Hand-over note: press shop visit

The customer runs lines of stamping presses. A few gaps between them have arms already; in the others, blanks still go across by hand. They want a six-axis press-tending arm, complete with pedestal and blank gripper, one in each of those gaps. We expect to sell 400 a year.

**Work**
- Carry 50 kg at the tool flange on top of the gripper, at 2,050 mm reach from the swing axis to the wrist centre.
- Take pierced steel blanks, 1 mm thick and about 520 × 510 mm, by the upper face only. The blank's middle must sit at least 900 mm beyond the flange, so the wrist stays out of the die.
- Wider blanks follow: the grip points must move out to 600 mm apart without new metal parts.
- The three main joints must reach 175°/s.
- No dead sector in the swing. Cable ducts differ from gap to gap.
- Set blanks down within ±0.5 mm each time.
- If power or air fails, neither arm nor blank may drop.

**Place**
- Mounting face 540 mm above the floor, as on the neighbouring arms.
- Feet within 850 mm square. Complete weight at most 800 kg, for their crane.
- Oil mist and scale, two shifts: IP54 on the arm. Regreasing in a weekend stop, without stripping it.

**Connections**
- Tool flange to ISO 9409-1-100-6-M8.
- The control cabinet stands separately: 400 V three-phase for the motors, 24 V for control. Air at 5 bar in an 8 mm hose.

**Money and works**
- Works cost aim: 30,000 euros without the cabinet.
- We are a machine builder working in medium lots. We have no gear grinder, and our deburring tumbler takes nothing longer than 300 mm.

---

## Where the 50 kg hurts most

I number the joints J1 (swing) to J6 (flange). The reach is 150 mm from swing axis to shoulder, an 870 mm lower arm, and a 1,016 mm forearm set 170 mm off the elbow: 150 + 870 + √(170² + 1,016²) = 2,050 mm. The flange is 175 mm further on.

The worst hold is the arm stretched out level. The load alone asks 50 × 9.81 × 2.075 = 1,018 N m of J2. With the arm's own weight and the gripper I estimate 3,093 N m at J2 and 1,166 N m at J3. J2's reducer is rated at 3,100 N m, so every kilogram beyond the shoulder counts.

| Choice | Taken | Turned down, and why |
|---|---|---|
| Shoulder load | Carried by the reducer | A counterweight for half of it, at 0.5 m, weighs 316 kg: 718 + 316 = 1,034 kg |
| J5 and J6 motors | Behind the elbow | At the wrist, two 4.5 kg motors sit 1.09 m further out: 96 N m more, so J2 is overloaded |
| Forearm | Aluminium | In iron its tube alone gains 6.3 kg at 1.37 m: 85 N m more, again too much |
| Valve box's bracket | Aluminium | In steel it gains 0.9 kg at 1.11 m: 10 N m more, and 3,093 + 10 is over J2's 3,100 N m |
| J1 stop | A block that travels | A fixed 40 mm stop against a 40 mm sleeve at 192 mm radius loses 24° of swing |

The lower arm is a single ductile-iron beam on the right. The J2 and J3 motors lie on their axes from the left, and the reducers' main bearings carry the links. At J2's 6,000 N m peak the beam bends at about 30 MPa where it is slimmest (82 mm half width, second moment about 16 million mm⁴).

## A whole turn that still ends at a stop

A post under the turret pushes a loose block along a track in the base. The block travels 14° either way, so the stop is met about 2° beyond each end of a full turn. The drive's peak presses it with 4,000 / 0.192 = 20.8 kN. J2 and J3 have urethane buffers. What a run into these stops at 175°/s adds isn't worked out yet; post, block and buffers must be sized for that blow. J4 to J6 are limited by the controller.

## Motors and reducers, joint by joint

| Joint | Motor N m × ratio, before losses | Rated / peak N m | Needed, N m |
|---|---|---|---|
| J1 | 26 × 125.8 = 3,270 | 1,960 / 4,000 | acceleration only |
| J2 | 26 × 141 = 3,670 | 3,100 / 6,000 | 3,093 |
| J3 | 12 × 121 = 1,450 | 1,225 / 2,800 | 1,166 |
| J4 | 4 × 80.8 = 323 | 250 / 600 | 181 |
| J5 | 4 × 97.2 = 389 | 245 / 600 | 181 |
| J6 | 4 × 68.7 = 275 | 190 / 450 | 8 with the gripper |

The 181 N m is 50 kg at 175 mm plus the 8 kg gripper and blank, taken wholly at the blank's middle, 1,217 mm from J5. The wrist's own weight adds roughly 10 N m. J6 can also hold the 50 kg up to 370 mm off its axis, but J4 and J5 can't in every pose.

J4's reducer is 222 mm across because of tilting, not torque: I estimate 1,400 N m in a hard ramp, against 1,760 allowed.

Each motor has a spring-applied brake. At J2 it holds 35 × 141 = 4,935 N m.

## Driving the wrist from the elbow

Three spur pairs drive three nested wheels. The outer one turns J4's reducer. A 32 mm tube and an 18 mm shaft inside it carry J5 and J6 through the forearm to mitre gears, then to spur gears in the wrist's cheeks. At J6's peak the shaft carries 450 / 41 = 11 N m, which is 25 MPa in its 13 mm spline neck.

The price is coupling: rolling J4 turns J5 and J6, and bending J5 turns J6. The controller must correct for both.

## Reaching into the die

A 40 × 3 mm aluminium tube carries two cross tubes and four 60 mm suction cups. At 0.6 bar vacuum each cup holds about 170 N, and the blank weighs 1.45 kg. Pinch clamps let the cups slide.

The air valve that feeds the vacuum generator is normally open, so the cups keep sucking without power. A non-return valve keeps the vacuum when air fails.

The boom is slender: about 4.4 kg at 925 mm from its socket, with its own weight, bends it some 3 mm. That sag repeats for each blank of one kind laid down level, but the boom will swing after a hard stop. That is the price of the low weight, and it stays open: the wait until the blank is still enough for ±0.5 mm must be worked out, or the tube made stiffer.

## What we cast, cut and buy

At 400 a year, sand patterns pay where large die-casting tools would not. The castings get draft, and about 3 mm of stock on most machined faces.

| Pieces | Material | Process |
|---|---|---|
| Base | cast iron | sand cast over a core, milled |
| Turret, lower arm | ductile iron | cored sand castings, milled |
| Elbow casing, forearm, wrist housing, tilting body, cheek covers | aluminium A356 | cored sand castings, milled |
| Forearm hub, J6 ring, bearing plate, adapter plate | aluminium 6061-T6 | turned, drilled |
| Boom, cross tubes, socket, clamps | aluminium 6061-T6 | sawn; socket and clamps bored and slit |
| Spur gears and wheels, J5 input shaft | 16MnCr5 | turned, hobbed, case-hardened, seats ground |
| Other wrist shafts, tool flange, stop post | 42CrMo4 | turned; shafts ground |
| Cable pipe, cartridges, spacers, idler pins; stop block | C45 | turned; block sawn |
| Pedestal | S235 | sawn tube and laser-cut plate, welded, top milled |
| Box bracket | aluminium 6061-T6 | laser-cut, tapped |
| Box tray and cover, hatch, connector plate | DC01 | laser-cut; tray and cover bent, tray's seams welded |
| Gaskets; boards | NBR; FR4 | laser-cut; etched |

Without a gear grinder the teeth are hobbed to size, and the quench distorts them slightly. Small gears have a neck or open end where the hob runs out. The tray, the hatch, the pedestal's top plate and all sawn tubes exceed the tumbler, so their edges are brushed by hand.

Motors, cycloidal reducers, mitre gears, bearings, seals and vacuum parts are bought. J1 and J2 share a motor type, J4 to J6 share another, and J5 and J6 share a reducer type.

## Leads through a turning base

Seven leads run from a clamp under the base's deck, through two loose guides, and up the hollow J1. About a metre of each is free, so half a turn twists it by some 180°/m. The cable is rated at 360°/m. They are clamped with J1 at mid-range.

A sleeved harness then loops across J2's axis into the hollow lower arm, where two clamps grip it. Further loops pass the elbow and wrist.

## Building and greasing

The turret is built up from below with its gears and reducer, lowered onto the base, and bolted through the deck. The lower arm follows, then the elbow, with its wheels stacked on the bench. The two arm clamps, closed on the harness, go down the lower arm before the elbow gets its motors. The finished wrist slides its two long shafts through the forearm into their splines. Last come the box, the gripper and their leads.

Each gear room, or chain of connected rooms, has a nipple and an outlet. A two-pin gauge in 6 mm holes sets each joint's zero. A hatch under the base opens the J1 leads and screws.

## Verdict on each target

- **50 kg on top of the gripper:** to be tested. The estimate leaves only 7 N m at J2, less than its own uncertainty, and 59 N m at J3. The first castings must be weighed; if they are heavier, the forearm must lose weight or the reducers grow.
- **Reach 2,050 mm:** met.
- **Blank's middle 900 mm out:** met, 1,042 mm.
- **Upper-face grip:** met, four cups of 170 N against the blank's 14 N.
- **Cups 600 mm apart:** met, up to 710 mm, with longer hoses.
- **175°/s:** gearing gives 191°/s or more at 4,500 rpm. Lifting the full load stretched out at 175°/s takes 3,100 × 3.05 = 9.5 kW from a 4.5 kW motor, so it relies on short overload. The motor's torque curve must allow 22 N m and losses at 4,110 rpm, or J2 needs a larger motor. The same goes for J3, which asks 1,166 × 3.05 = 3.6 kW of its 2.7 kW motor. To be tested.
- **No dead sector:** met, 360°.
- **±0.5 mm:** to be tested. One arcminute at J5, about what its gears allow, is 0.35 mm at the blank. At J1, 3,267 mm away at full stretch, it is 0.95 mm, so the play of all joints must be summed before release, and J1's reducer ordered to suit.
- **Power or air failure:** brakes and valve logic provide for it. How long the vacuum lasts without air is to be tested. As soon as it starts to fall, the vacuum switch must make the arm lay the blank down, and the test must show before release that there is time for it.
- **Mounting face 540 mm:** met.
- **Feet within 850 mm:** met, 760 mm.
- **800 kg:** met on estimated weights, 718 kg.
- **IP54:** to be tested. With open seams the tool's valve box on the elbow would miss it, though it holds only 24 V and air. So its tray has welded seams, a 2 mm foam rubber strip under its lid is pressed to 1.6 mm, and drilled inserts seal the leads in its glands. The valve's exhaust is led out through the front gland, so that it can't lift the lid off its strip. Closed like this the box gains 0.1 kg, or 1 N m at J2.
- **Two shifts:** life to be tested. J2's reducer works near its rating, so its hours must first be calculated from the press cycle.
- **Weekend regreasing:** met, from outside, through six nipples.
- **Flange standard:** met. The rim is 125 mm across, and threads, pilot recess and pin hole keep to the standard too. A 120 mm rim would be 5 mm short, and fit only tools that centre in the recess. Over the flange's 28 mm thickness the full rim costs 0.2 kg, or 4 N m at J2. The valve box's aluminium bracket, which spares J2 10 N m, pays for this and for the sealed box.
- **400 V, 24 V and 5 bar air:** met, by two connectors and an 8 mm push-in inlet.
- **30,000 euros:** not costed; bought parts, castings and works hours have yet to be priced. Sand patterns, shared motors and reducers, and hobbed teeth serve it.

design.py (build123d, millimetres) builds the pieces and their assembly, and ends with product, the parts list, where each made piece names the folder of its shop programs. Its other words: bodies: what moves as one, the first standing still; joins: how the copies of a body hold; joints: a tree, each at 0 in the pose drawn; stops: copies that meet at the end of a range; loops: pins that close a linkage; couples: gears, screws, belts and cables; followers: pushed along until they touch; cables: drawn only; order: each copy with the way it comes from, and how far; show: about six seconds of the product at work; stands: false if it is held, hung or bolted down; mounted: what a wall, door or bench holds; pushed: stays until it is moved on; yearly: how many are made in a year; spec: the ratings, loads, sizes and flows of such a product; drives: what moves each axis; tools: tool points with their payload; tolerances: datums, sizes and fits that matter, by piece. Part 1 of 6:

FILE: design.py
"""Six-axis press-tending arm, 50 kg at 2,050 mm, on its pedestal, with a vacuum boom."""

import math
from bisect import bisect
from collections import defaultdict
from contextlib import contextmanager
from functools import cache
from itertools import accumulate
from types import SimpleNamespace as Sizes

from build123d import *


# ---------------------------------------------------------------- axes and pose
J2_FORWARD, J2_HEIGHT = 150, 565
ARM_LENGTH = 870
J4_OFFSET = 170
FOREARM_LENGTH = 1016
FLANGE_REACH = 175
HEADING, LEAN, PITCH, BEND = 93, -46, 36, 100  # turret from +x, lower arm from upright, forearm above level, wrist down

# ---------------------------------------------------------------- fits and threads
STOCK = 3  # on cast faces that are machined
DRAFT, FACE_DRAFT = 2, 1.2
LEAD = 1  # lead-in of seats and pilots
POINT = math.tan(math.radians(20))  # a carbide drill's point, in radii
PLAY, MILLED_PLAY, LARGE_PLAY = 0.04, 0.12, 0.16  # off a turned pilot or a sliding shaft, off a pilot in a milled fit, and off one over 180
PILOT_PLAY = 0.02  # off a reducer's case (h7) and the bearing plate, in their H7 bores: these centre the input gears among the crank gears
GRIP = 0.09  # on a bought shank that is pressed into sheet or tube
TIGHT = 0.012  # on a bearing's journal, k5
SQUEEZED, GROOVE = 0.8, 1.36  # of its cord or sheet: the room that a seal is given, and an O-ring groove's width
SHIM = 0.8  # a pack of shims, chosen at assembly, sets the end play of a shaft between two housings
CLAMP_PLAY = 0.2  # on a drawn tube, before its clamp is tightened
BACKLASH = 0.015
FLANK_PLAY = 0.01  # on a hub's keyway and on the gaps of its spline
MITRE_SHIM = 0.5  # a pack behind each mitre gear sets its mounting distance
ZERO_HOLE = (6, 6)  # one each side of every joint; a gauge with two pins enters both when the joint is at zero
THREAD_PITCH = {3: 0.5, 4: 0.7, 5: 0.8, 6: 1, 8: 1.25, 10: 1.5, 12: 1.75, 16: 2, 20: 2.5}
TAP_DRILL = {3: 2.5, 4: 3.3, 5: 4.2, 6: 5, 8: 6.8, 10: 8.5, 12: 10.2, 16: 14, 20: 17.5}
CLEARANCE = {3: 3.4, 4: 4.5, 5: 5.5, 6: 6.6, 8: 9, 10: 11, 12: 13.5, 16: 17.5, 20: 22}
COUNTERBORE = {5: 10, 6: 11, 8: 14, 10: 18, 12: 20, 16: 26, 20: 40}
SOCKET_HEAD = {3: (5.5, 2.5), 4: (7, 3), 5: (8.5, 4), 6: (10, 5), 8: (13, 6), 10: (16, 8), 12: (18, 10), 16: (24, 14), 20: (30, 17)}  # ISO 4762: head, key
KEY = {15: (5, 5, 3), 16: (5, 5, 3), 24: (8, 7, 4), 30: (5, 5, 3), 32: (10, 8, 5), 93: (10, 8, 5)}  # DIN 6885 keys by shaft: width, height, depth in the shaft; the hollow shafts, 30 and 93, take a smaller section than the table's, for their walls
BEARINGS = {"6002": (15, 32, 9), "6202": (15, 35, 11), "6302": (15, 42, 13), "6802": (15, 24, 5), "6806": (30, 42, 7), "6807": (35, 47, 7), "6808": (40, 52, 7), "6809": (45, 58, 7),
            "6813": (65, 85, 10), "6816": (80, 100, 10), "6818": (90, 115, 13), "6902": (15, 28, 7), "6905": (25, 42, 9)}
PIPE_SEAL, TUBE_SEAL, WRIST_SEAL = (75, 95, 10), (32, 47, 7), (65, 85, 10)  # DIN 3760


def journal(name):
    """The diameter of the shaft that a bearing is pressed on."""
    return BEARINGS[name][0] + TIGHT


def polar(r, angle):
    return (r * math.cos(math.radians(angle)), r * math.sin(math.radians(angle)))


def ring(circle, count, start=0):
    """Points evenly spaced on a pitch circle."""
    return [polar(circle / 2, start + 360 * k / count) for k in range(count)]


def groups(circle, middles, angles):
    """Points on a pitch circle, in groups about the given directions."""
    return [polar(circle / 2, middle + angle) for middle in middles for angle in angles]


def four(x, y):
    return [(x, y), (-x, y), (-x, -y), (x, -y)]


def about(middle, points):
    return [(middle[0] + u, middle[1] + v) for u, v in points]


# ---------------------------------------------------------------- servo motors: z = 0 on the flange, the shaft along +z
MAIN_PLUG, POWER_PLUG, SIGNAL_PLUG, SOCKET_HEIGHT = (40, 46, 60), (23, 27, 36), (17, 21, 30), 10  # thread, body, length
MAIN_MOTOR = Sizes(side=176, flange=18, stator=150, brake=200, length=250, cap=116, pilot=114.3, spigot=3, circle=200, bolt=12, screw=35, shaft=32, reach=55, key=40, draw=8, rotor=92, seal=(122, 3), plug=MAIN_PLUG)
ELBOW_MOTOR = Sizes(side=130, flange=12, stator=110, brake=150, length=185, cap=90, pilot=110, spigot=5, circle=145, bolt=8, screw=25, shaft=24, reach=45, key=28, draw=6, rotor=66, seal=(116, 2), plug=POWER_PLUG)
WRIST_MOTOR = Sizes(side=90, flange=8, stator=115, brake=155, length=190, cap=70, pilot=80, spigot=3, circle=100, bolt=6, screw=16, shaft=16, reach=35, key=20, draw=5, rotor=42, seal=(83, 1.5), plug=POWER_PLUG)
MOTOR_COLLAR = 6  # the shaft's shoulder stands this far out of the flange

# ---------------------------------------------------------------- cycloidal reducers: z = 0 on the output face, the input toward +z
BETWEEN_CRANKS = (60, 180, 300)
J1_REDUCER = Sizes(flange=340, body=288, hub=250, case=(8, 109), lip=(78, 102), gears=(110, 122), bore=78, seat="6818", crank=26, cranks=3, pins=52, module=1.5, sun=80, planet=52,
                   bolt=12, bolts=ring(316, 16, 17.5), stud=16, studs=groups(200, BETWEEN_CRANKS, (-30, -10, 10, 30)), seal=(228, 3))
J2_REDUCER = Sizes(flange=295, body=252, hub=220, case=(8, 88), lip=(46, 76), gears=(92, 106), bore=40, seat=None, crank=30, cranks=3, pins=40, module=1.5, sun=20, planet=70,
                   bolt=12, bolts=ring(274, 24, 7.5), stud=12, studs=groups(184, BETWEEN_CRANKS, (-30, -10, 10, 30)) + groups(144, BETWEEN_CRANKS, (-12, 12)), seal=(204, 3))
J3_REDUCER = Sizes(flange=221, body=182, hub=160, case=(6, 69), lip=(36, 58), gears=(70, 80), bore=32, seat=None, crank=22, cranks=3, pins=40, module=1.25, sun=20, planet=60,
                   bolt=10, bolts=ring(202, 16, 11.25), stud=10, studs=groups(128, BETWEEN_CRANKS, (-33, -11, 11, 33)), seal=(146, 2.5))
J4_REDUCER = Sizes(flange=222, body=188, hub=160, case=(6, 62), lip=(32, 52), gears=(64, 72), bore=50, seat="6809", crank=16, cranks=2, pins=52, module=1.25, sun=61, planet=37,
                   bolt=8, bolts=ring(208, 16, 11.25), stud=10, studs=groups(118, (90, 270), (-48, -16, 16, 48)), seal=(146, 2.5))  # sized by the forearm's tilting moment
WRIST_REDUCER = Sizes(flange=133, body=105, hub=88, case=(6, 48), lip=(30, 44), gears=(50, 58), bore=20, seat="6802", crank=11, cranks=2, pins=40, module=1.25, sun=24, planet=24,
                      bolt=6, bolts=ring(120, 12, 15), stud=8, studs=groups(48, (90, 270), (-45, 0, 45)), seal=(74, 2))
WRIST_DOWELS, DOWEL = ring(62, 2, 67.5), (8, 20)  # in the wrist reducers' faces, whose six screws alone would slip at peak torque
DIAMOND_TIGHT, DIAMOND_PLAY, DIAMOND_LAND, DIAMOND_WIDTH = 0.012, 0.018, 0.25, 0.7  # a diamond pin: on its shank (m6), off its head (f6), and in diameters its two lands and its width across the relief
HUB_PILOT = 4  # a link's recess takes this much of the carrier

# ---------------------------------------------------------------- pedestal: as under the other arms of the line
PEDESTAL_SIDE, PEDESTAL_HEIGHT = 650, 540
TOP_PLATE, TOP_HOLE, SKIM = 25, 300, 1  # the base's seat is milled flat after welding
HATCH_D, HATCH_SCREWS = 340, ring(322, 8)
LEG_SIDE, LEG_WALL, LEG_PITCH = 80, 6, 550
RAIL_SIDE, RAIL_WALL, RAIL_HEIGHT = 60, 4, 170
FOOT_SIDE, FOOT_PLATE, FOOT_OUT = 160, 15, 25
ANCHOR_AT = 52  # from the foot's middle

# ---------------------------------------------------------------- base: z = 0 on the mounting face, the connectors toward +x
BASE_LENGTH, BASE_WIDTH, BASE_FOOT = 535, 550, 24
BASE_BOLTS, BASE_BOSS, BASE_SEAT = four(225, 235), 56, 32
PLINTH_SIDE, PLINTH_HEIGHT, PLINTH_CORNER, BASE_WALL = 400, 112, 45, 14
NECK_D, NECK_BORE, NECK_HEIGHT = 330, 298, 175
GUSSET_AT, GUSSET_THICK = 130, 18
TUNNEL_WIDTH, TUNNEL_HEIGHT, TUNNEL_END = 220, 160, 390
WINDOW_WIDTH, WINDOW_HEIGHT, WINDOW_Z = 166, 106, 78
DECK_UNDER, J1_FACE, BASE_EARTH = 88, 112, (-88, 20)
EYEBOLTS, EYEBOLT_SEAT = four(80, 240), 22  # M16, for lifting the whole arm; the eyebolts come out once it stands
SUMP_D, SUMP_DEPTH, SUMP_BAYS, SUMP_DRAIN_Z = 156, 3, ring(180, 3), 97  # gathers J1's spent grease from under the cranks
J1_RANGE = (0, 360)  # from the connectors' side; J1's zero is its middle
J1_STOP_RADIUS, OVERRUN = 192, 2  # a stop is met about so many degrees beyond the controller's limit
POST_D, POST_SUNK, POST_HEAD, BUMPER_D, BUMPER_LENGTH = 25, 36, (30, 4), 40, 20
# J1's trailing stop, which leaves it a whole turn: the turret's post pushes a block to the end of a track, and the turret's rim keeps the block upright
BLOCK_SIDE, BLOCK_CORNER, BLOCK_HEIGHT, BLOCK_SUNK = 40, 6, 44, 18
BLOCK_SWING = round(math.degrees((BLOCK_SIDE + BUMPER_D) / 2 / J1_STOP_RADIUS)) + OVERRUN
PIPE_D, PIPE_BORE, PIPE_COLLAR, PIPE_COLLAR_H, PIPE_TOP = 75, 66, 85, 6, 287
PLATE_SCREWS = [(x, y) for x in (-94, 0, 94) for y in (-62, 62)]

# ---------------------------------------------------------------- turret: origin on the base's face, x forward, y to the robot's left
DISC_D, DISC_UNDER, DISC_RIM, DISC_TOP = 385, 187, 264, 276
COLUMN = [(262, -118, 166, -92, 24, 4.5, 0), (300, -110, 160, -90, 22, 4.5, 0), (380, -108, 186, -90, 22, 4.5, 0), (450, -88, 232, -92, 22, 4.5, 0),
          (520, -52, 262, -96, 22, 4.5, 0), (590, -14, 266, -100, 22, 4.5, 0), (650, 40, 240, -100, 22, 4.5, 0)]  # z, rear, front, right, left
BUTTRESS = [(262, 56, 150, -40, 128, 4, 0), (300, 60, 152, -40, 104, 4, 0), (360, 66, 172, -40, 66, 4, 0), (440, 76, 210, -40, 46, 4, 0)]
BARREL_D, BARREL_RIGHT, BARREL_LEFT = 325, -114, 50
J2_FACE, J2_MOTOR_FACE, J2_MOTOR_WALL = -122, 68, 30  # y of the reducer's output face and of the motor's flange
J1_MODULE, J1_PINION, J1_WHEEL = 2.5, 26, 94
J1_MOTOR_WAY, SHELF_TOP, SHELF_THICK, SHELF_SIDE = 130, 358, 36, 180
J1_MOTOR_AT = polar(J1_MODULE * (J1_PINION + J1_WHEEL) / 2, J1_MOTOR_WAY)
POD_D, CHIMNEY_D = 100, 78  # the pinion's pod
J1_CASE_SCREWS = [p for p in J1_REDUCER.bolts if math.dist(p, J1_MOTOR_AT) > CHIMNEY_D / 2]  # none under the pinion
J1_WHEEL_Z, J1_ROOF, J1_BEARING_Z, ROOM_FLOOR = (238, 258), 265, 261, 292
ROOM = [(-80, 296, 22), (136, 296, 22), (160, 404, 22), (74, 404, 60), (24, 452, 90), (-14, 524, 12), (-80, 410, 60)]  # the cable room in the column: x, z, corner radius
ROOM_RIGHT, ROOM_LEFT = -70, 6
BUTTRESS_ROOM, POD_ROOM = (82, 142, 296, 374), [(-76, -12), (-36, -12), (-58, 16, 6), (-58, 62, 10), (-134, 62, 10), (-134, 16, 10), (-100, 16, 10)]
ARCH, CABLE_DOOR, LEFT_DOOR = (-52, 48, 382), (58, 76, 360), (28, 52, 380)  # middle, width, top
CABLE_SEAL_D, CABLE_SEAL_HEIGHT, CABLE_SEAL_SKIRT, CABLE_SEAL_SQUEEZE = 86, 14, 4, 1.4  # caps the pipe, and stands above the room's floor
RIM_NOTCHES, RIM_NOTCH_DEPTH = [(-16, 16), (-86, -54)], 10  # in the disc's lower edge, at the rear: from and to in y
BUFFER_D, BUFFER_HEIGHT, BUFFER_STUD = 40, 20, (10, 16)
J2_RANGE = (-90, 135)  # from upright, forward
J2_STOP = Sizes(radius=198, width=46, y=-141, tip=-164, spur=47)  # a lug under the barrel; spur: the angle from the beam to the faces that meet its buffers
POST_BOSS, CLIP_FACE, CLIP_BOSS = 48, -108, 23
TURRET_CLIP = (122, 322)

# ---------------------------------------------------------------- lower arm: origin on J2, z along the arm
BEAM = [(-90, 140, 196, 84, 14), (-20, 136, 224, 128, 20), (60, 134, 242, 134, 24), (140, 134, 256, 124, 28), (210, 137, 254, 108, 30), (310, 140, 249, 91, 30), (450, 140, 247, 82, 30), (600, 140, 247, 83, 30),
        (700, 140, 249, 92, 28), (770, 140, 240, 101, 22), (860, 140, 202, 106, 14), (930, 142, 176, 78, 10)]  # z, inner and outer face to the right, half width, bevel of the outer edges
BEAM_WALL, BEAM_CROWN = 10, 3
SHOULDER_HUB = [(162, 115), (160, 168), (140, 226)]  # radius, distance to the right
ELBOW_HUB = [(122, 91), (122, 150), (112, 184)]
SHOULDER_POCKET, SHOULDER_FLOOR = 216, -150
SHOULDER_ROOM = 264  # behind the pocket's rim
ELBOW_POCKET, ELBOW_FLOOR, ELBOW_MOUTH, ELBOW_MOUTH_AT = 184, -122, 136, 784
ARM_EARTH = (-26, 15)  # from J3
ARM_PADS = [(-38, 257), (-38, 327)]  # tapped holes for a dress pack: x, z
FLANK_BOSS, HEAD_BOSS, ARM_BOSS_D = (-98, -158, 392), (0, -160, ARM_LENGTH + 132), 24  # for the dress pack's clamps

# ---------------------------------------------------------------- elbow: origin on J3, x along the forearm
ELBOW_D, ELBOW_RIGHT, ELBOW_LEFT = 256, -90, 52
J3_FACE, J3_MOTOR_WALL = -98, 18
J3_RANGE = (-76, 166)
J3_STOP = Sizes(out=152, face=22, width=38, y=-118, tip=-136, dog=-96)  # two lugs beside the nose, mirrored about 45 degrees, and a dog on the beam
J3_SEAT_WALL = 9  # between the J3 reducer's recess and the wrist gears' room
CASE_REAR, CASE_FLOOR, CASE_FRONT = 20, 36, 108
NOSE = [(130, 98), (130, 172), (120, 200)]  # radius, x
J4_FACE = 203
ELBOW_MODULE = 2
J4_STAGE = Sizes(pinion=29, wheel=72, way=-8, x=(76, 94), holes=(108, 12, 14))  # way: from the left toward the top; holes: circle, count and diameter, in the wheel's web
J5_STAGE = Sizes(pinion=27, wheel=64, way=59, x=(58, 72), holes=(84, 8, 20))
J6_STAGE = Sizes(pinion=34, wheel=57, way=121, x=(40, 54), holes=(70, 6, 20))
STAGES = (J4_STAGE, J5_STAGE, J6_STAGE)
for stage in STAGES:
    stage.at = polar(ELBOW_MODULE * (stage.pinion + stage.wheel) / 2, stage.way)
CASE_OUTLINE = [(-84, -62, 20), (-98, 0, 60), (-95, 128, 22), (0, 131, 0), (96, 128, 22), (100, 42, 10), (150, 36, 18), (150, -64, 18), (0, -72, 0)]  # y, z about J4, corner radius
BOX_SEAT, BOX_SCREWS = 136, [(x, y) for x in (124, 164) for y in (-36, 36)]
WHEEL_ROOM_R, MIDDLE_BEARING_X, BULKHEAD_X, BULKHEAD_THICK, BULKHEAD_SCREWS = 78, 98, 118, 10, ring(172, 6, 30)  # the bearing plate in front of the wheels

# ---------------------------------------------------------------- forearm: origin on J4 over J3
HUB_END, HUB_ROOT_D, HUB_END_D, HUB_RECESS, HUB_WEB = 254, 232, 212, 140, 28
ROOT_D, ROOT_THICK, ROOT_SCREWS = 208, 16, ring(186, 12, 15)
TUBE = [(262, 80, 2), (285, 76, 2), (320, 66, 2), (370, 61, 2), (580, 61, 2), (660, 62, 3), (710, 63, 5), (746, 63, 5.5)]  # x, half width, fullness
TUBE_WALL = 8
COLLAR_D, COLLAR_THICK = 170, 16
COLLAR_SCREWS = [p for y, z in ((72, 20), (20, 72)) for p in four(y, z)]

# ---------------------------------------------------------------- wrist housing: origin at the wrist centre
CHEEK_MODULE, CHEEK_TEETH, CHEEK_WIDTH, CHEEK_HOLES = 2, 40, 12, (48, 6, 14)
IDLER_X = -CHEEK_MODULE * CHEEK_TEETH
CROSS_X = 2 * IDLER_X
CARTRIDGE_D, CARTRIDGE_LENGTH, CARTRIDGE_FLANGE, CARTRIDGE_LIP, CARTRIDGE_SCREWS = 65, 54, 92, 6, ring(78, 4, 45)
RIGHT_NOSE, LEFT_NOSE, REAR_NOSE = 35, 48, 56  # from the mitres' apex to each cartridge
WRIST_REAR = CROSS_X - REAR_NOSE - CARTRIDGE_LENGTH + CARTRIDGE_LIP
ROOT = [(WRIST_REAR - STOCK - 1.5, -84, 84, -84, 84, 2, 0), (-245, -86, 88, -83, 83, 2.2, 0), (-205, -94, 103, -80, 80, 3, 0), (-160, -96, 108, -75, 75, 4, 0), (-95, -90, 100, -58, 58, 4, 0)]
FORK_GAP, CROTCH = 71, (-106, -166)  # half the gap; the crotch's x in the middle and at the top
CHEEK_REAR_R, CHEEK_FRONT_R, RIGHT_SIDE, LEFT_SIDE = 63, 82, -100, 113
CHEEK_ROOM_R, J5_BOSS, J5_FACE = 48, 57, 43
COVER_HEIGHT, COVER_ROOM, COVER_LIP = 20, 15, 8
COVER_SCREWS = [(CROSS_X + x, z) for x, z in (polar(55, 150), polar(55, 210))] + [(x, s * z) for x, z in ((-140, 57), (-62, 67), polar(74.5, 75), polar(74.5, 25)) for s in (1, -1)]
COVER_DOWELS, COVER_DOWEL = [(-101, 62), (-101, -62)], (5, 16)
COVER_PORT, CHEEK_GASKET = (-120, 0), 1
CARTRIDGE_RING, COLLAR_RING = (CARTRIDGE_D, 1.5), (CARTRIDGE_FLANGE, 2)

# ---------------------------------------------------------------- tilting body: origin at the wrist centre, x toward the flange
TILT_D, TILT_RIGHT, TILT_FLOOR, TILT_BEARING = 128, -68, 31, -46
TILT_NECK = [(50, 20), (52, 72), (69, 82)]  # radius, x
J6_ROOM_D, J6_PILOT_DEPTH = 97, 6  # round the J6 reducer's crank gears
J6_FACE = 151
J6_RING_D = 138
TOOL_FLANGE_D, TOOL_PILOT, TOOL_PILOT_DEPTH, TOOL_CIRCLE = 125, 63, 6, 100  # ISO 9409-1-100-6-M8
TOOL_SCREWS, TOOL_DOWEL = ring(TOOL_CIRCLE, 6, 30), (TOOL_CIRCLE / 2, 0)

# ---------------------------------------------------------------- gears and shafts
J1_HUB_SEAT, CENTRE_BORE, J1_KEY = 93, 78, 22
GEAR_HUB = {32: 48, 24: 38, 16: 28}  # by motor shaft
J5_SPLINE, J6_SPLINE = (1, 26), (0.8, 19)  # module, teeth
J5_TUBE_D, J5_TUBE_BORE, J6_SHAFT_D, DRIVE_TUBE_D, DRIVE_TUBE_BORE = 32, 20, 18, 60, 37
SPLINE_LENGTH, J6_SPLINE_LENGTH, SPLINE_NECK = 24, 30, 14
J5_NOSE_X, STEADY_X, STEADY_LENGTH = 101, 435, 20  # the J5 wheel's front bearing, and the bush that steadies the J6 shaft at mid-span
MITRE_MODULE, SMALL_MITRE, LARGE_MITRE = 2, 20, 30
SMALL_TOE, LARGE_TOE = 14.5, 24.5  # from the apex to the small end of the teeth
CROSS_D, CROSS_HEAD, MITRE_KEY, GEAR_KEY, TUBE_KEY = 15, 20, 16, 12, 12
CHEEK_NOSE, CHEEK_LENGTH = 2, 15  # a cheek gear's hub on its inner side, and its length over both hubs
IDLER_LAND, IDLER_SPIGOT, IDLER_LIP, IDLER_HUB = 6, 12, 1.5, 46
CIRCLIP = Sizes(thick=1.5, groove=37, slot=1.6, edge=3, back=3.4, lug=5.4, hole=2.5, gap=6.8)  # DIN 472 35 x 1.5: keeps an idler on its bearing
END_WASHER = (6.4, 20, 3)  # hardened; it reaches over the chamfer of a hub and the corner of a bearing's ring
TUBE_END, TUBE_BEARING = 44, 62  # from the mitres' apex

# ---------------------------------------------------------------- covers, boards and fittings
SHEET, PLATE_THICK, PLATE_SIZE, GASKET = 2, 4, (204, 140), 2
CONNECTORS, CONNECTOR_SIZE, CONNECTOR_CUT, CONNECTOR_SCREWS = [(-63, 0), (63, 0)], (43, 113), (35, 86), four(16, 51.5)  # 16 B housing
LEVER_WIDTH = 57  # over its two locking levers
BATTERY_AT, BATTERY_SIZE, BATTERY_SCREWS, AIR_INLET = (0, 16), (64, 68, 20), [(0, -28), (0, 28)], (0, -38)
BOARD_SIZE, BOARD_THICK, BOARD_HOLES, STANDOFF = (58, 58), 1.6, four(24, 24), 16
BOARD_PLUGS = {"feed": (-16, 0), "valve": (16, 10), "switch": (16, -10), "cells": (0, 0)}
BOX_WIDTH, BOX_LIP = 130, 26
BOX_SIDE = [(52, 0), (335, 0), (362, 40), (362, 110), (88, 110)]  # x along the forearm, height
BRACKET, BRACKET_THICK, BRACKET_SCREWS = (60, 330, -56, 56), 6, [(322, -48), (322, 48)]  # under the box
BOX_LID_SCREWS = [(x, y) for x in (103, 347) for y in (-45, 45)]
BOX_RIM, BOX_SKIRT, BOX_STRIP = 8, 15, 7  # widths of the tray's rim at the sides, of the lid's skirts and of the sealing strip between them
BOX_BOARD_AT, VALVE_AT, VALVE_SCREWS = (206, -22), (284, 24), [(-16, 0), (16, 0)]
CLINCH_HOLE, CLINCH_SHANK, CLINCH_BODY = 5.4, 1.8, 2.5  # M4 clinch nuts
GLAND_HOLE, REAR_GLAND, FRONT_GLAND = 25.5, (30, 52), (-28, 62)  # y, height
EJECTOR_SIZE, EJECTOR_AT, EJECTOR_SCREWS = (140, 56, 68), (-100, 102, 92), [(-40, -14), (40, -14)]
BREAKOUT_SIZE, BREAKOUT_SCREWS = (72, 44, 46), [(-28, 0), (28, 0)]
ARM_BREAKOUT, ARM_BREAKOUT_FACE = 766, -156
LEAD_CLAMP_X, LEAD_CLAMP_SIZE, LEAD_CLAMP_SCREWS, LEAD_DROP = 132, (136, 20, 60), [(-60, 0), (60, 0)], 44  # under the deck
HARNESS_D, BOOT_D, BOOT_ENDS = 32, 36, (-2, 28)
JACKET_GRIP = 0.4  # a closed clamp is so much smaller than its lead or sleeve
# Block clamps to DIN 3015-1: size 5 grips the harness in the lower arm, size 6 is a loose guide for the leads under the deck
ARM_CLAMP = Sizes(length=71, height=58, bore=HARNESS_D - JACKET_GRIP, mouth=2, screws=[(-26, 0), (26, 0)])
LEAD_GUIDE = Sizes(length=86, height=66, bore=54, mouth=3, screws=[(-33, 0), (33, 0)])
CLAMP_WIDTH, CLAMP_PLATE, STACKING_HEAD = 30, 3, Sizes(across=11, height=14, thread=12, room=16)
ARM_CLAMP_FACE, ARM_CLAMP_ENGAGED, ARM_CLAMPS = -159, 9, {180: 40, 460: 20}  # y of the pads inside the beam, thread that a screw takes, and its length by the clamp's height over J2
GUIDE_SCREW, GUIDE_WAYS = 80, (225, 135)  # the guides hang in the two corners that lie away from the connectors
LEAD_GATHER, LEAD_BEND, LEAD_DIP, LEAD_LOW = (50, -45), 75, 6, 40  # the leads' loop in the base: where they come together, its bends' radius, and the slope and height at which it dives under the carrier's screws
# The leads that twist with J1: diameter, place in the clamp under the deck, where they come together, in the bundle and in the seal, and their lean through it
LEADS = {"upper power": Sizes(d=20, clamp=40, gather=(-29, 2), lay=(-7, 10), seal=(1, -3), lean=(0.6, -0.2)),
         "upper signals": Sizes(d=10, clamp=-24, gather=(12, -15), lay=(-4, -17), seal=(-23, -10), lean=(0.2, -0.2)),
         "air": Sizes(d=8, clamp=-12, gather=(16, 4), lay=(11, -15), seal=(28, -8), lean=(0.2, 0)),
         "J1 power": Sizes(d=14, clamp=20, gather=(-9, 15), lay=(12, 9), seal=(10, 15), lean=(0, 0)),
         "J2 power": Sizes(d=14, clamp=3, gather=(-2, -3), lay=(4, -4), seal=(22, 4), lean=(0, 0)),
         "J1 encoder": Sizes(d=6, clamp=-36, gather=(24, 4), lay=(19, 1), seal=(8, 27), lean=(0, 0)),
         "J2 encoder": Sizes(d=6, clamp=-46, gather=(30, -4), lay=(16, -5), seal=(19, 22), lean=(0, 0))}

# ---------------------------------------------------------------- tool: z = 0 on the robot's flange, z along the boom, the blank toward -y
ADAPTER_D, ADAPTER_THICK, ADAPTER_WEB, ADAPTER_REAR_WEB = 120, 14, 5.5, 7.5  # the webs lie under the screws' heads
SOCKET_SIDE, SOCKET_DEPTH, SOCKET_LENGTH, SOCKET_LUG, SOCKET_FLOOR, SOCKET_FOOT = 60, 70, 100, 43, 22, 30
SOCKET_SCREWS, SOCKET_PINCH, SLIT = four(16, 16), [(32, 50), (32, 84)], 2
BOOM_D, BOOM_WALL, BOOM_LENGTH = 40, 3, 1170
BAR_D, BAR_WALL, BAR_LENGTH, BAR_AT, BAR_DROP = 30, 2, 750, (930, 1138), 40
STALK_D, STALK_SPAN, STALK_OFFSET, CUP_D, BLANK_DROP = 16, 150, 27, 60, 104
CROSS_CLAMP = Sizes(side=50, first=BOOM_D, second=BAR_D, apart=BAR_DROP, lug=16, bolt=6)
CUP_CLAMP = Sizes(side=40, first=BAR_D, second=STALK_D, apart=STALK_OFFSET, lug=16, bolt=6)
MANIFOLD_SIZE, MANIFOLD_AT, MANIFOLD_SCREWS = (84, 32, 22), 56, [(-18, 0), (18, 0)]
BLANK_AT, BLANK_THICK = 822, 1
BLANK_OUTLINE = [(150, 0, 8), (160, -40, 12), (200, -30, 12), (228, 20, 15), (224, 100, 15), (256, 150, 15), (214, 350, 15), (150, 480, 15), (90, 440, 15)]  # one half: x, distance along the boom
BLANK_WINDOWS = [(60, 100, 226, 8), (66, 370, 405, 12)]  # half width, from, to, corner
BLANK_HOLES, BLANK_HOLE_D = [(-35, 288), (35, 288)], 18


# ================================================================ sketches
TREE = []  # the machined features of the piece being built, in order: its programs are written from them


def record(kind, face=Plane.XY, **sizes):
    TREE.append(Sizes(kind=kind, face=face, **sizes))


def corner(points, k):
    """A corner of a polygon, the two ways that lead from it, and its size."""
    before, here, after = (Vector(*points[(k + step) % len(points)][:2]) for step in (-1, 0, 1))
    return here, (before - here).normalized(), (after - here).normalized(), points[k][2] if len(points[k]) > 2 else 0


def chamfered(points):
    """The plain corners of a polygon of (u, v) or (u, v, chamfer)."""
    found = [corner(points, k) for k in range(len(points))]
    return [(round(p.X, 4), round(p.Y, 4)) for here, back, on, size in found for p in ((here + back * size, here + on * size) if size else (here,))]


def outline(points, plane=Plane.XY):
    """A sketch through (u, v) or (u, v, corner radius)."""
    ends, edges = [], []
    for k in range(len(points)):
        here, back, on, radius = corner(points, k)
        half = math.radians(back.get_angle(on)) / 2
        ends.append([here + way * radius / math.tan(half) for way in (back, on)])
        if radius:
            edges.append(Edge.make_three_point_arc(ends[-1][0], here + (back + on).normalized() * radius * (1 / math.sin(half) - 1), ends[-1][1]))
    edges += [Edge.make_line(a[1], b[0]) for a, b in zip(ends, ends[1:] + ends[:1]) if (a[1] - b[0]).length > 1e-6]
    face = Face(Wire(edges))
    return plane.location * (face if face.normal_at().Z > 0 else -face)


def panel(u0, u1, v0, v1, radius=0, plane=Plane.XY):
    return outline([(u0, v0, radius), (u1, v0, radius), (u1, v1, radius), (u0, v1, radius)], plane)


def disc(d, at=(0, 0), plane=Plane.XY):
    return plane.location * Pos(*at) * Face(Wire.make_circle(d / 2))


def oval(u0, r0, u1, r1, plane=Plane.XY):
    """Two circles on the u axis and their tangents."""
    turn = 90 - math.degrees(math.asin((r0 - r1) / (u1 - u0)))
    a, b, c, d = (Vector(u, 0) + Vector(*polar(r, way)) for u, r, way in ((u0, r0, turn), (u0, r0, -turn), (u1, r1, -turn), (u1, r1, turn)))
    return plane.location * Face(Wire([Edge.make_three_point_arc(a, (u0 - r0, 0), b), Edge.make_line(b, c), Edge.make_three_point_arc(c, (u1 + r1, 0), d), Edge.make_line(d, a)]))


def facing(way, at=(0, 0, 0), x=None):
    """A plane that looks along +X, -X, +Y, -Y, +Z or -Z. Its u is the piece's x, or y if it looks along x."""
    normal = Vector(*((-1 if way[0] == "-" else 1) * (way[1] == name) for name in "XYZ"))
    return Plane(at, x or ((0, 1, 0) if way[1] == "X" else (1, 0, 0)), normal)


def flipped(points):
    """The same points as seen from the other side of their plane."""
    return [(u, -v) for u, v in points]


# ================================================================ features of the part that is being built
def spin(points, at=Plane.XY, mode=Mode.ADD):
    """Revolves (radius, height) or (radius, height, corner radius) about the plane's normal."""
    revolve(at.location * outline(points, Plane.XZ), Axis(at.origin, at.z_dir), mode=mode)


def rod(d, z0, z1, at=Plane.XY, mode=Mode.ADD):
    extrude(disc(d, plane=at.offset(z0)), z1 - z0, mode=mode)


def ridged(at, pull, z0, z1, size=200):
    """Drafts a casting's two end faces: across the plane's normal they fall away from the parting, where they lie at z0 and z1."""
    fall, side = size * math.tan(math.radians(FACE_DRAFT)), Plane(at.origin, at.z_dir, at.z_dir.cross(pull.direction))
    extrude(outline([(z0, 0), (z0 + fall, size), (z1 - fall, size), (z1, 0), (z1 - fall, -size), (z0 + fall, -size)], side), 2 * size, both=True, mode=Mode.INTERSECT)


def drum(points, at, pull):
    """A round cast body whose axis lies in the parting."""
    with BuildPart(mode=Mode.PRIVATE) as blank:
        spin(points, at)
        ridged(at, pull, points[0][1], points[-1][1])
    return blank.part


def turned(points, ground=(), bored=()):
    """A turned body about z, through (radius, z) or (radius, z, chamfer). ground, bored: the outer and inner diameters that are ground."""
    record("turned", points=chamfered(points), ground=ground, bored=bored)
    spin(chamfered(points))


def blend(casting, radius):
    """Rounds the roots of what was added last."""
    fillet(casting.edges(Select.NEW), radius)


def sink(face, points, profile):
    """Cuts a revolved hole at each point of a face."""
    hole = Solid.revolve(outline(profile, Plane.XZ), 360, Axis.Z)
    add([face.location * Pos(*p) * hole for p in points], mode=Mode.SUBTRACT)


def seat(face, d, depth=0, lead=0, fit=False, above=0, at=(0, 0)):
    """A milled round recess, or with no depth a faced pad; above: how high the stock stands on the face."""
    record("seat", face, d=d, depth=depth, lead=lead, fit=fit, above=above, at=at)
    mouth = [(d / 2, -lead), (d / 2 + lead, 0), (0, 0)] if lead else [(d / 2, above), (0, above)]
    sink(face, [at], [(0, -depth), (d / 2, -depth), *mouth])


def flat(face, u0, u1, v0, v1, above, radius=10):
    """A milled flat; a cutter of that radius stays inside its outline."""
    record("flat", face, u=(u0, u1), v=(v0, v1), above=above, radius=radius)
    extrude(panel(u0, u1, v0, v1, radius, face), above, mode=Mode.SUBTRACT)


def track_end(r, swing, past, hand):
    return polar(r, hand * (swing + math.degrees(math.asin(past / r))))


def arc_track(face, radii, swing, past, above, radius):
    """A milled track round the face's origin. A cutter of that radius runs between the two radii, to the swing either side of u and so far past it."""
    record("arc track", face, radii=radii, swing=swing, past=past, above=above, radius=radius)
    (a, b), (c, d) = ([track_end(r, swing, past, hand) for hand in (-1, 1)] for r in radii)
    path = Wire([Edge.make_line(a, c), Edge.make_three_point_arc(c, (radii[1], 0), d), Edge.make_line(d, b), Edge.make_three_point_arc(b, (radii[0], 0), a)])
    extrude(face.location * Face(path.offset_2d(radius)), above, dir=face.z_dir, mode=Mode.SUBTRACT)


def drilled(face, points, d, depth, through=True, ream=False, above=0):
    record("drilled", face, points=points, d=d, depth=depth, through=through, ream=ream, above=above)
    if through:
        sink(face, points, [(0, above), (d / 2, above), (d / 2, -depth), (0, -depth)])
    else:
        pilot = (d - 0.2 * ream) / 2
        step = [(pilot, -depth), (pilot, -depth - 2)] if ream else []
        sink(face, points, [(0, above), (d / 2, above), (d / 2, -depth), *step, (0, -depth - 2 * ream - pilot * POINT)])


def spotfaced(face, points, d, depth=0, above=0):
    """Counterbores, or with no depth spot faces."""
    record("spotfaced", face, points=points, d=d, depth=depth, above=above)
    sink(face, points, [(0, above), (d / 2, above), (d / 2, -depth), (0, -depth)])


def countersunk(face, points, d):
    record("countersunk", face, points=points, d=d)
    sink(face, points, [(0, 0), (d / 2, 0), (0, -d / 2)])


def tapped(face, points, size, depth, through=False):
    """Coarse threads; a blind one is drilled three pitches deeper."""
    record("tapped", face, points=points, size=size, depth=depth, through=through)
    core, deep = TAP_DRILL[size] / 2, depth + 3 * THREAD_PITCH[size]
    end = [(0, -depth)] if through else [(core, -depth), (core, -deep), (0, -deep - core * POINT)]
    sink(face, points, [(0, 0), (size / 2, 0), (size / 2, -depth), *end])


def spigot(face, d, outer, height):
    """Mills a face down round a pilot, and leaves the pilot standing."""
    record("spigot", face, d=d, outer=outer, height=height, lead=LEAD)
    spin([(d / 2, 0), (outer / 2, 0), (outer / 2, height), (d / 2 - LEAD, height), (d / 2, height - LEAD)], face, Mode.SUBTRACT)


def undercut(face, inner, outer, depth, width):
    """The back of a flange, cut from its front with a disc cutter."""
    record("undercut", face, inner=inner, outer=outer, depth=depth, width=width)
    spin([(inner / 2, -depth), (outer / 2, -depth), (outer / 2, -depth - width), (inner / 2, -depth - width)], face, Mode.SUBTRACT)


def back_flats(face, across, length, depth, width):
    """Four straight seats behind a flange, cut from its front with a disc cutter."""
    record("back flats", face, across=across, length=length, depth=depth, width=width)
    for turn in range(0, 360, 90):
        extrude(face.location * Rot(0, 0, turn) * panel(across / 2, length / 2, -length / 2, length / 2, plane=Plane.XY.offset(-depth - width)), width, mode=Mode.SUBTRACT)


def tap_depth(size, engaged):
    """One and a half pitches past the screw's tip, to the next half millimetre."""
    return math.ceil(2 * engaged + 3 * THREAD_PITCH[size]) / 2


def sealed_seat(face, seal, depth):
    """A pilot bore with a step at its mouth for an O-ring."""
    d, cord = seal
    seat(face, d + 2 * GROOVE * cord, SQUEEZED * cord)
    seat(face.offset(-SQUEEZED * cord), d, depth - SQUEEZED * cord, LEAD / 4, fit=True)


def reducer_seat(face, reducer, skirt, depth, bolts=None):
    """The recess, pilot and screw ring for a reducer's case, which comes in with its input side first. face lies on the flange."""
    if skirt:
        seat(face, reducer.flange + 3, above=skirt)
    seat(face, reducer.body, depth, LEAD, fit=True)
    tapped(face, flipped(bolts or reducer.bolts), reducer.bolt, 2 * reducer.bolt + 2)


def motor_seat(face, motor, depth, at=(0, 0)):
    seat(face, motor.pilot, depth, LEAD / 2, fit=True, at=at)
    tapped(face, [(at[0] + u, at[1] + v) for u, v in ring(motor.circle, 4, 45)], motor.bolt, tap_depth(motor.bolt, motor.screw - motor.flange))


def cartridge_seat(face, depth):
    """The bore and screws for a cartridge. face lies under its flange."""
    seat(face, CARTRIDGE_D, depth, LEAD / 2, fit=True)
    tapped(face, CARTRIDGE_SCREWS, 5, 12)


def grease_port(face, at, size, depth, above=6):
    """A spot face, a short thread and a way for the grease."""
    spotfaced(face, [at], 2 * size + 2, above=above)
    tapped(face, [at], size, 2 * size - 2)
    drilled(face, [at], TAP_DRILL[size], depth)


def plugged_way(face, size, depth):
    """A way for the grease, shut by a pipe plug that seals in its thread."""
    record("plugged way", face, size=size, depth=depth)
    core, deep = TAP_DRILL[size] / 2, tap_depth(size, size)
    sink(face, [(0, 0)], [(0, 2), (size / 2, 2), (size / 2, -deep), (core, -deep), (core, -depth), (0, -depth - core * POINT)])


def zero_hole(face):
    record("zero hole", face)
    r, depth = ZERO_HOLE[0] / 2, ZERO_HOLE[1]
    sink(face, [(0, 0)], [(0, 2), (r, 2), (r, -depth), (0, -depth - r * POINT)])


def flank(x, y, z, way, tip):
    """The face at y on a lug that is drafted from its tip toward +y. x, z: a point of that edge of the tip; way: where the face looks, from +x toward +z."""
    (u, v), slope = polar(1, way), math.tan(math.radians(DRAFT))
    return Plane((x + u * slope * (y - tip), y, z + v * slope * (y - tip)), (-v, 0, u), (u, -slope, v))


def clamp_pad(sizes, margin=6):
    """The bounds of the flat under a block clamp."""
    u, v = sizes.length / 2 + margin, CLAMP_WIDTH / 2 + margin
    return -u, u, -v, v


def buffer_seats(faces):
    for face in faces:
        tapped(face, [(0, 0)], BUFFER_STUD[0], tap_depth(*BUFFER_STUD))


def tooth_half(module, teeth, radius, thinner):
    """Half the angle that a 20 degree involute tooth covers at a radius, in radians."""
    pitch = module * teeth / 2
    base = pitch * math.cos(math.radians(20))
    involute = [math.tan(a := math.acos(min(base / r, 1))) - a for r in (pitch, radius)]
    return (math.pi * module / 2 - thinner) / (2 * pitch) + involute[0] - involute[1]


def gear_outline(module, teeth, plane=Plane.XY, over=0):
    """A spur gear with a tooth on its u axis; over lengthens the tips."""
    pitch = module * teeth / 2
    root, tip = pitch - 1.25 * module, pitch + module + over
    start, edges = max(root, pitch * math.cos(math.radians(20))), []
    for k in range(teeth):
        def at(radius, side, tooth=k):
            return polar(radius, 360 * tooth / teeth + side * math.degrees(tooth_half(module, teeth, radius, BACKLASH * module)))
        for side in (-1, 1):
            edges.append(Edge.make_three_point_arc(at(start, side), at((start + tip) / 2, side), at(tip, side)))
            if start > root:
                edges.append(Edge.make_line(at(root, side), at(start, side)))
        edges += [Edge.make_line(at(tip, -1), at(tip, 1)), Edge.make_line(at(root, 1), at(root, -1, k + 1))]
    face = Face(Wire(edges))
    return plane.location * (face if face.normal_at().Z > 0 else -face)


def tip(module, teeth):
    return module * (teeth / 2 + 1)


def hobbed(module, teeth, z0, z1):
    """Cuts the gaps of involute teeth in the blank."""
    record("hobbed", module=module, teeth=teeth, z=(z0, z1))
    plane = Plane.XY.offset(z0)
    gaps = Face(disc(2 * tip(module, teeth) + module, plane=plane).outer_wire(), [gear_outline(module, teeth, plane, module / 10).outer_wire()])
    extrude(gaps, z1 - z0, dir=(0, 0, 1), mode=Mode.SUBTRACT)


def lightened(holes, z0, z1):
    """A ring of holes through a gear's web."""
    circle, count, d = holes
    drilled(facing("-Z", (0, 0, z0)), ring(circle, count, 180 / count), d, z1 - z0)


def spline_bore(module, teeth):
    return module * (teeth - 1.5)


def splined(module, teeth, z0, z1):
    """Broaches an involute spline through the bore."""
    radii = [spline_bore(module, teeth) / 2 - 0.1, module * teeth / 2, tip(module, teeth) + 0.15]
    points = [polar(r, 360 * k / teeth + side * math.degrees(tooth_half(module, teeth, r, -FLANK_PLAY))) for k in range(teeth) for side in (-1, 1) for r in radii[::-side]]
    record("splined", points=points, z=(z0, z1))
    extrude(outline(points, Plane.XY.offset(z0)), z1 - z0, mode=Mode.SUBTRACT)


def keyway_top(d):
    width, height, depth = KEY[d]
    return d / 2 + height - depth + 0.3


def keyway(d, z0, z1):
    """A hub's keyway, toward +x."""
    width = KEY[d][0] + FLANK_PLAY
    record("keyway", width=width, top=keyway_top(d), z=(z0, z1))
    extrude(panel(0, keyway_top(d), -width / 2, width / 2, plane=Plane.XY.offset(z0)), z1 - z0, mode=Mode.SUBTRACT)


def key_outline(width, length, plane):
    return plane.location * Face(Wire([Edge.make_three_point_arc((s * (length - width) / 2, -s * width / 2), (s * length / 2, 0), (s * (length - width) / 2, s * width / 2)) for s in (1, -1)]
                                      + [Edge.make_line(((length - width) / 2, v), ((width - length) / 2, v)) for v in (width / 2, -width / 2)]))


def key_floor(d, z):
    """Where a key lies on a shaft about z: on its +x side, with its length along the shaft."""
    return facing("+X", (d / 2 - KEY[d][2], 0, z), (0, 0, 1))


def key_seat(d, z, length):
    width, _, depth = KEY[d]
    record("key seat", key_floor(d, z), width=width, length=length, above=depth)
    extrude(key_outline(width, length, key_floor(d, z)), depth + 1, dir=(1, 0, 0), mode=Mode.SUBTRACT)


def slit(face, edge, length, reach, way):
    """A saw cut that lies in the face's plane. It enters at edge, toward u or v (way: its direction), and runs length across that."""
    record("slit", face, edge=edge, length=length, reach=reach, way=way)
    turn = Rot(0, 0, math.degrees(math.atan2(way[1], way[0])))
    extrude(face.location * Pos(*edge, -SLIT / 2) * turn * panel(-1, reach, -length / 2, length / 2), SLIT, mode=Mode.SUBTRACT)

# ================================================================ flowing bodies
def section(x, y0, y1, z0, z1, n, mid, slope):
    """The outline across X at x: y0 to y1 wide at height mid, z0 to z1 high. n: 2 an ellipse, 6 nearly square. Both halves lean in from mid by slope, the draft."""
    y, half, edges = (y0 + y1) / 2, (y1 - y0) / 2, []
    for high in (z1 - mid, z0 - mid):
        lean = min(slope * abs(high), 0.6 * half)
        turns = [k * math.pi / 400 for k in range(401)]
        rise = [abs(math.sin(t)) ** (2 / n) if 0 < k < 400 else 0 for k, t in enumerate(turns)]
        fine = [Vector(x, y + (half - lean * r) * math.copysign(abs(math.cos(t)) ** (2 / n), math.cos(t)), mid + high * r) for t, r in zip(turns, rise)]
        run = [0, *accumulate((b - a).length for a, b in zip(fine, fine[1:]))]
        spots = [(bisect(run, s := run[-1] * k / 12) - 1, s) for k in range(1, 12)]
        points = [fine[0], *(fine[i] + (fine[i + 1] - fine[i]) * ((s - run[i]) / (run[i + 1] - run[i])) for i, s in spots), fine[-1]]
        ways = [Vector(0, -lean, way * high).normalized() * (run[-1] / 12) for way in (1, -1)]
        edges.append(Edge.make_spline(points, ways, parameters=list(range(13)), scale=False))
    return Wire(edges)


def even(rows, count=20):
    """Rows at even steps, on curves that pass through the given ones and never overshoot them."""
    steps = [math.hypot(b[0] - a[0], max(abs(v - u) for u, v in zip(a[1:5], b[1:5]))) for a, b in zip(rows, rows[1:])]
    rates = [[(v - u) / h for u, v in zip(a, b)] for a, b, h in zip(rows, rows[1:], steps)]
    slopes = [rates[0], *([2 * p * q / (p + q) if p * q > 0 else 0 for p, q in zip(a, b)] for a, b in zip(rates, rates[1:])), rates[-1]]
    out = []
    for i in range(count):
        s, k = i * sum(steps) / (count - 1), 0
        while k < len(steps) - 1 and s > steps[k]:
            s, k = s - steps[k], k + 1
        t, h = s / steps[k], steps[k]
        out.append([(1 + 2 * t) * (1 - t) ** 2 * a + t * (1 - t) ** 2 * h * p + t * t * (3 - 2 * t) * b + t * t * (t - 1) * h * q for a, b, p, q in zip(rows[k], rows[k + 1], slopes[k], slopes[k + 1])])
    return out


def body(rows, wall=0, at=Plane.XY, count=14):
    """A smooth solid along the plane's x through rows (x, y0, y1, z0, z1, n, mid); with wall, the room inside it."""
    rows = [(x, y0 + wall, y1 - wall, z0 + wall, z1 - wall, n, mid) for x, y0, y1, z0, z1, n, mid in rows]
    return Solid.make_loft([at.location * section(*row, math.tan(math.radians(1.5))) for row in even(rows, count)])


# ================================================================ base
BASE_DECK = facing("+Z", (0, 0, J1_FACE + HUB_PILOT))
BASE_UNDER = facing("-Z", (0, 0, DECK_UNDER))
BASE_SHELF = facing("-Z", (LEAD_CLAMP_X, 0, DECK_UNDER), (0, -1, 0))
BASE_GUIDES = [facing("-Z", (*polar(LEAD_BEND * (1 + math.sqrt(2)), turn), DECK_UNDER), (*polar(1, turn), 0)) for turn in GUIDE_WAYS]
BASE_REAR = facing("+X", (TUNNEL_END, 0, WINDOW_Z))
BASE_TRACK = facing("+Z", (0, 0, TUNNEL_HEIGHT - BLOCK_SUNK))
J1_DRAIN = facing("+Y", (SUMP_BAYS[1][0], PLINTH_SIDE / 2 - (SUMP_DRAIN_Z + STOCK) * math.tan(math.radians(DRAFT)), SUMP_DRAIN_Z))


@cache
def base_outside():
    floor = Plane.XY.offset(-STOCK)
    with BuildPart() as plinth:
        extrude(panel(-PLINTH_SIDE / 2, PLINTH_SIDE / 2, -PLINTH_SIDE / 2, PLINTH_SIDE / 2, PLINTH_CORNER, floor), PLINTH_HEIGHT + STOCK, taper=DRAFT)
        fillet(plinth.edges().group_by(Axis.Z)[-1], 12)
    with BuildPart() as tunnel:
        extrude(panel(NECK_BORE / 2 - 20, TUNNEL_END + 8, -TUNNEL_WIDTH / 2 - 3, TUNNEL_WIDTH / 2 + 3, 14, floor), TUNNEL_HEIGHT + STOCK, taper=FACE_DRAFT)
        fillet(tunnel.edges().group_by(Axis.Z)[-1], 7)
        split(bisect_by=BASE_REAR, keep=Keep.BOTTOM)
    with BuildPart() as base:
        extrude(panel(-BASE_LENGTH / 2, BASE_LENGTH / 2, -BASE_WIDTH / 2, BASE_WIDTH / 2, 40, floor), BASE_FOOT + STOCK, taper=DRAFT)
        fillet(base.edges().group_by(Axis.Z)[-1], 5)
        add(plinth.part)
        blend(base, 6)
        spin([(0, DECK_UNDER), (NECK_D / 2 + 3, DECK_UNDER), (NECK_D / 2, NECK_HEIGHT, 4), (0, NECK_HEIGHT)])
        blend(base, 6)
        add(tunnel.part)
        blend(base, 2.5)
        for at in BASE_BOLTS:
            extrude(disc(BASE_BOSS, at), BASE_SEAT + STOCK, taper=3 * DRAFT)
            blend(base, 3)
        for turn, reach in ((90, BASE_WIDTH / 2), (180, BASE_LENGTH / 2), (270, BASE_WIDTH / 2)):
            for v in (-GUSSET_AT, GUSSET_AT):
                loft([Rot(0, 0, turn) * panel(PLINTH_SIDE / 2 - 12, end, v - half, v + half, 3, Plane.XY.offset(z))
                      for z, end, half in ((BASE_FOOT - 4, reach - 8, GUSSET_THICK / 2 + 2), (PLINTH_HEIGHT - 16, PLINTH_SIDE / 2 + 2, GUSSET_THICK / 2 - 1))])
                blend(base, 2)
        deck = BASE_DECK.origin.Z + STOCK
        spin([(0, deck), (NECK_BORE / 2 - 2, deck, 5), (NECK_BORE / 2, NECK_HEIGHT + 1), (0, NECK_HEIGHT + 1)], mode=Mode.SUBTRACT)
    return base.part


@cache
def base_cores():
    inner = PLINTH_SIDE / 2 - BASE_WALL
    with BuildPart() as core:
        extrude(panel(-inner, inner, -inner, inner, PLINTH_CORNER - BASE_WALL, Plane.XY.offset(-STOCK)), DECK_UNDER, taper=DRAFT)
        fillet(core.edges().group_by(Axis.Z)[-1], 8)
        rod(PIPE_D - 2 * STOCK, 0, J1_FACE + HUB_PILOT + STOCK)
        window = (-WINDOW_WIDTH / 2, WINDOW_WIDTH / 2, -WINDOW_HEIGHT / 2)
        extrude(panel(*window, WINDOW_HEIGHT / 2, 14, BASE_REAR.offset(10)), -(TUNNEL_END + 10 - inner + 8))
        extrude(panel(*window, DECK_UNDER - WINDOW_Z - 12, 14, BASE_REAR.offset(-100)), -(TUNNEL_END - 100 - inner + 30))
    return core.part


def make_base():
    with BuildPart() as base:
        add(base_outside())
        add(base_cores(), mode=Mode.SUBTRACT)
        flat(facing("-Z"), -BASE_LENGTH / 2 - 28, TUNNEL_END + 25, -BASE_WIDTH / 2 - 15, BASE_WIDTH / 2 + 15, STOCK + 1)
        spotfaced(BASE_UNDER, J1_REDUCER.studs, COUNTERBORE[16] + 4, above=STOCK + 1)
        flat(BASE_SHELF, BASE_EARTH[0] - 14, LEAD_CLAMP_SIZE[0] / 2 + 6, -16, BASE_EARTH[1] + 10, STOCK + 1)
        tapped(BASE_SHELF, [BASE_EARTH], 6, 11)
        tapped(BASE_SHELF, LEAD_CLAMP_SCREWS, 5, 12)
        for pad in BASE_GUIDES:
            flat(pad, *clamp_pad(LEAD_GUIDE), STOCK + 1)
            tapped(pad, LEAD_GUIDE.screws, 6, tap_depth(6, GUIDE_SCREW - LEAD_GUIDE.height - CLAMP_PLATE))
        seat(BASE_DECK, J1_REDUCER.hub + 24, above=STOCK + 1)
        seat(BASE_DECK, J1_REDUCER.hub, HUB_PILOT, LEAD, fit=True)
        carrier = BASE_DECK.offset(-HUB_PILOT)
        seat(carrier, SUMP_D, SUMP_DEPTH)
        spotfaced(carrier, SUMP_BAYS, 36, SUMP_DEPTH)
        seat(carrier.offset(-SUMP_DEPTH), PIPE_COLLAR + 1, PIPE_COLLAR_H - SUMP_DEPTH)
        seat(carrier.offset(-PIPE_COLLAR_H), PIPE_D, J1_FACE - DECK_UNDER, LEAD, fit=True)
        drilled(carrier, J1_REDUCER.studs, CLEARANCE[16], J1_FACE - DECK_UNDER)
        spotfaced(Plane.XY.offset(BASE_SEAT), BASE_BOLTS, COUNTERBORE[20], above=STOCK + 1)
        drilled(Plane.XY.offset(BASE_SEAT), BASE_BOLTS, CLEARANCE[20], BASE_SEAT)
        spotfaced(Plane.XY.offset(EYEBOLT_SEAT), EYEBOLTS, 38, above=STOCK)
        tapped(Plane.XY.offset(EYEBOLT_SEAT), EYEBOLTS, 16, EYEBOLT_SEAT, through=True)
        half = BLOCK_SIDE / 2 - BLOCK_CORNER
        arc_track(BASE_TRACK, (J1_STOP_RADIUS - half - MILLED_PLAY, math.hypot(J1_STOP_RADIUS + half, half) + MILLED_PLAY), BLOCK_SWING, half, BLOCK_SUNK + 1, BLOCK_CORNER)
        tapped(BASE_REAR, PLATE_SCREWS, 5, 13)
        plugged_way(J1_DRAIN, 12, J1_DRAIN.origin.Y - SUMP_BAYS[1][1] + 6)
        drilled(carrier.offset(-SUMP_DEPTH), SUMP_BAYS[1:2], 9, J1_FACE - SUMP_DEPTH - SUMP_DRAIN_Z - 1, through=False)
        zero_hole(facing("-Y", (0, -NECK_D / 2 - 0.5, NECK_HEIGHT - 14)))
    return base.part


# ================================================================ turret
J2_AXIS = facing("+Y", (J2_FORWARD, 0, J2_HEIGHT))
TURRET_UNDER = facing("-Z", (0, 0, J1_FACE + J1_REDUCER.lip[1]))
TURRET_SHELF = facing("+Z", (*J1_MOTOR_AT, SHELF_TOP))
TURRET_RIGHT = facing("-Y", (J2_FORWARD, J2_FACE + J2_REDUCER.lip[1], J2_HEIGHT))
TURRET_TOP = facing("+Z", (J2_FORWARD, 0, J2_HEIGHT + BARREL_D / 2 - 3.5))
TURRET_LEFT = J2_AXIS.offset(J2_MOTOR_FACE)
TURRET_CLIP_FACE = facing("-Y", (TURRET_CLIP[0], CLIP_FACE, TURRET_CLIP[1]))
TURRET_RIM = facing("-Z", (0, 0, DISC_UNDER))
J2_STOP_WAYS = [(J2_RANGE[1] + OVERRUN + J2_STOP.spur, 1), (J2_RANGE[0] - OVERRUN - J2_STOP.spur, -1)]  # each buffer's face from upright, and the side that the lug lies on
UPRIGHT = Plane((0, 0, 0), (0, 0, 1), (0, 1, 0))  # rows run up z; their height is the pull, y
J1_PORT, J1_VENT = (facing(side, (0, hand * (DISC_D / 2 - 1.5), 252)) for side, hand in (("+Y", 1), ("-Y", -1)))  # grease goes in here, down through the reducer and out of the base
J2_PORT, J3_PORT = polar(104, 90), polar(84, 270)


def j2_lug_point(radius, angle, hand):
    """x and z of a point on the lug's tip, behind a buffer."""
    return about((J2_FORWARD, J2_HEIGHT), about(polar(radius, 90 - angle), [polar(hand * BUFFER_HEIGHT, -angle)]))[0]


J2_BUFFERS = [flank(x, J2_STOP.y, z, 90 + 90 * hand - angle, J2_STOP.tip) for angle, hand in J2_STOP_WAYS for x, z in [j2_lug_point(J2_STOP.radius, angle, hand)]]


@cache
def turret_outside():
    r, barrel = DISC_D / 2, BARREL_D / 2
    x, y = J1_MOTOR_AT
    with BuildPart() as turret:
        add(drum([(0, DISC_UNDER - 6), (r, DISC_UNDER - 6), (r, DISC_RIM + 2, 8), (r - 11, DISC_RIM + 6, 3), (r - 18, DISC_TOP + 4, 6), (0, DISC_TOP + 4)], Plane.XY, Axis.Y))
        spin([(0, DISC_TOP - 4), (84, DISC_TOP - 4), (66, ROOM_FLOOR, 5), (0, ROOM_FLOOR + 3)])
        add([body(COLUMN, at=UPRIGHT), body(BUTTRESS, at=UPRIGHT, count=8)])
        spin([(0, BARREL_RIGHT - STOCK), (barrel - 3, BARREL_RIGHT - STOCK), (barrel + 1, 0), (barrel, 20, 40), (barrel - 10, BARREL_LEFT, 10), (134, BARREL_LEFT + 2, 5),
              (130, J2_MOTOR_FACE + STOCK, 4), (0, J2_MOTOR_FACE + STOCK)], J2_AXIS)
        half = SHELF_SIDE / 2
        loft([panel(x - half - grow, x + half + grow, SHELF_TOP - SHELF_THICK - grow, SHELF_TOP + 2 + grow, 6, Plane.XZ.offset(-v)) for v, grow in ((0, 4), (y + half, 0))])
        extrude(outline([(x - POD_D / 2 - 5, 0), (x + POD_D / 2 + 5, 0), (x + POD_D / 2, y + POD_D / 2, POD_D / 2 - 2), (x - POD_D / 2, y + POD_D / 2, POD_D / 2 - 2)],
                        Plane.XY.offset(J1_WHEEL_Z[0] - 14)), SHELF_TOP - SHELF_THICK - J1_WHEEL_Z[0] + 18)
        extrude(disc(CLIP_BOSS, plane=TURRET_CLIP_FACE.offset(STOCK)), -44, taper=-3 * DRAFT)
        lug = [(*j2_lug_point(J2_STOP.radius + hand * side * J2_STOP.width / 2, angle, hand), 3) for angle, hand in J2_STOP_WAYS for side in (-1, 1)]
        extrude(outline(lug, facing("-Y", (0, J2_STOP.tip, 0))), J2_STOP.tip - ROOM_RIGHT + 4, taper=-DRAFT)
        nose = J1_STOP_RADIUS + POST_BOSS / 2
        with BuildPart():
            extrude(outline([(r - 20, -POST_BOSS), (nose, -POST_BOSS / 2, 20), (nose + 1, 0), (nose, POST_BOSS / 2, 20), (r - 20, POST_BOSS)], Plane.XY.offset(DISC_UNDER - 5)), POST_SUNK + 17)
            ridged(Plane.XY, Axis.Y, DISC_UNDER - 5, DISC_UNDER + POST_SUNK + 12)
    return turret.part
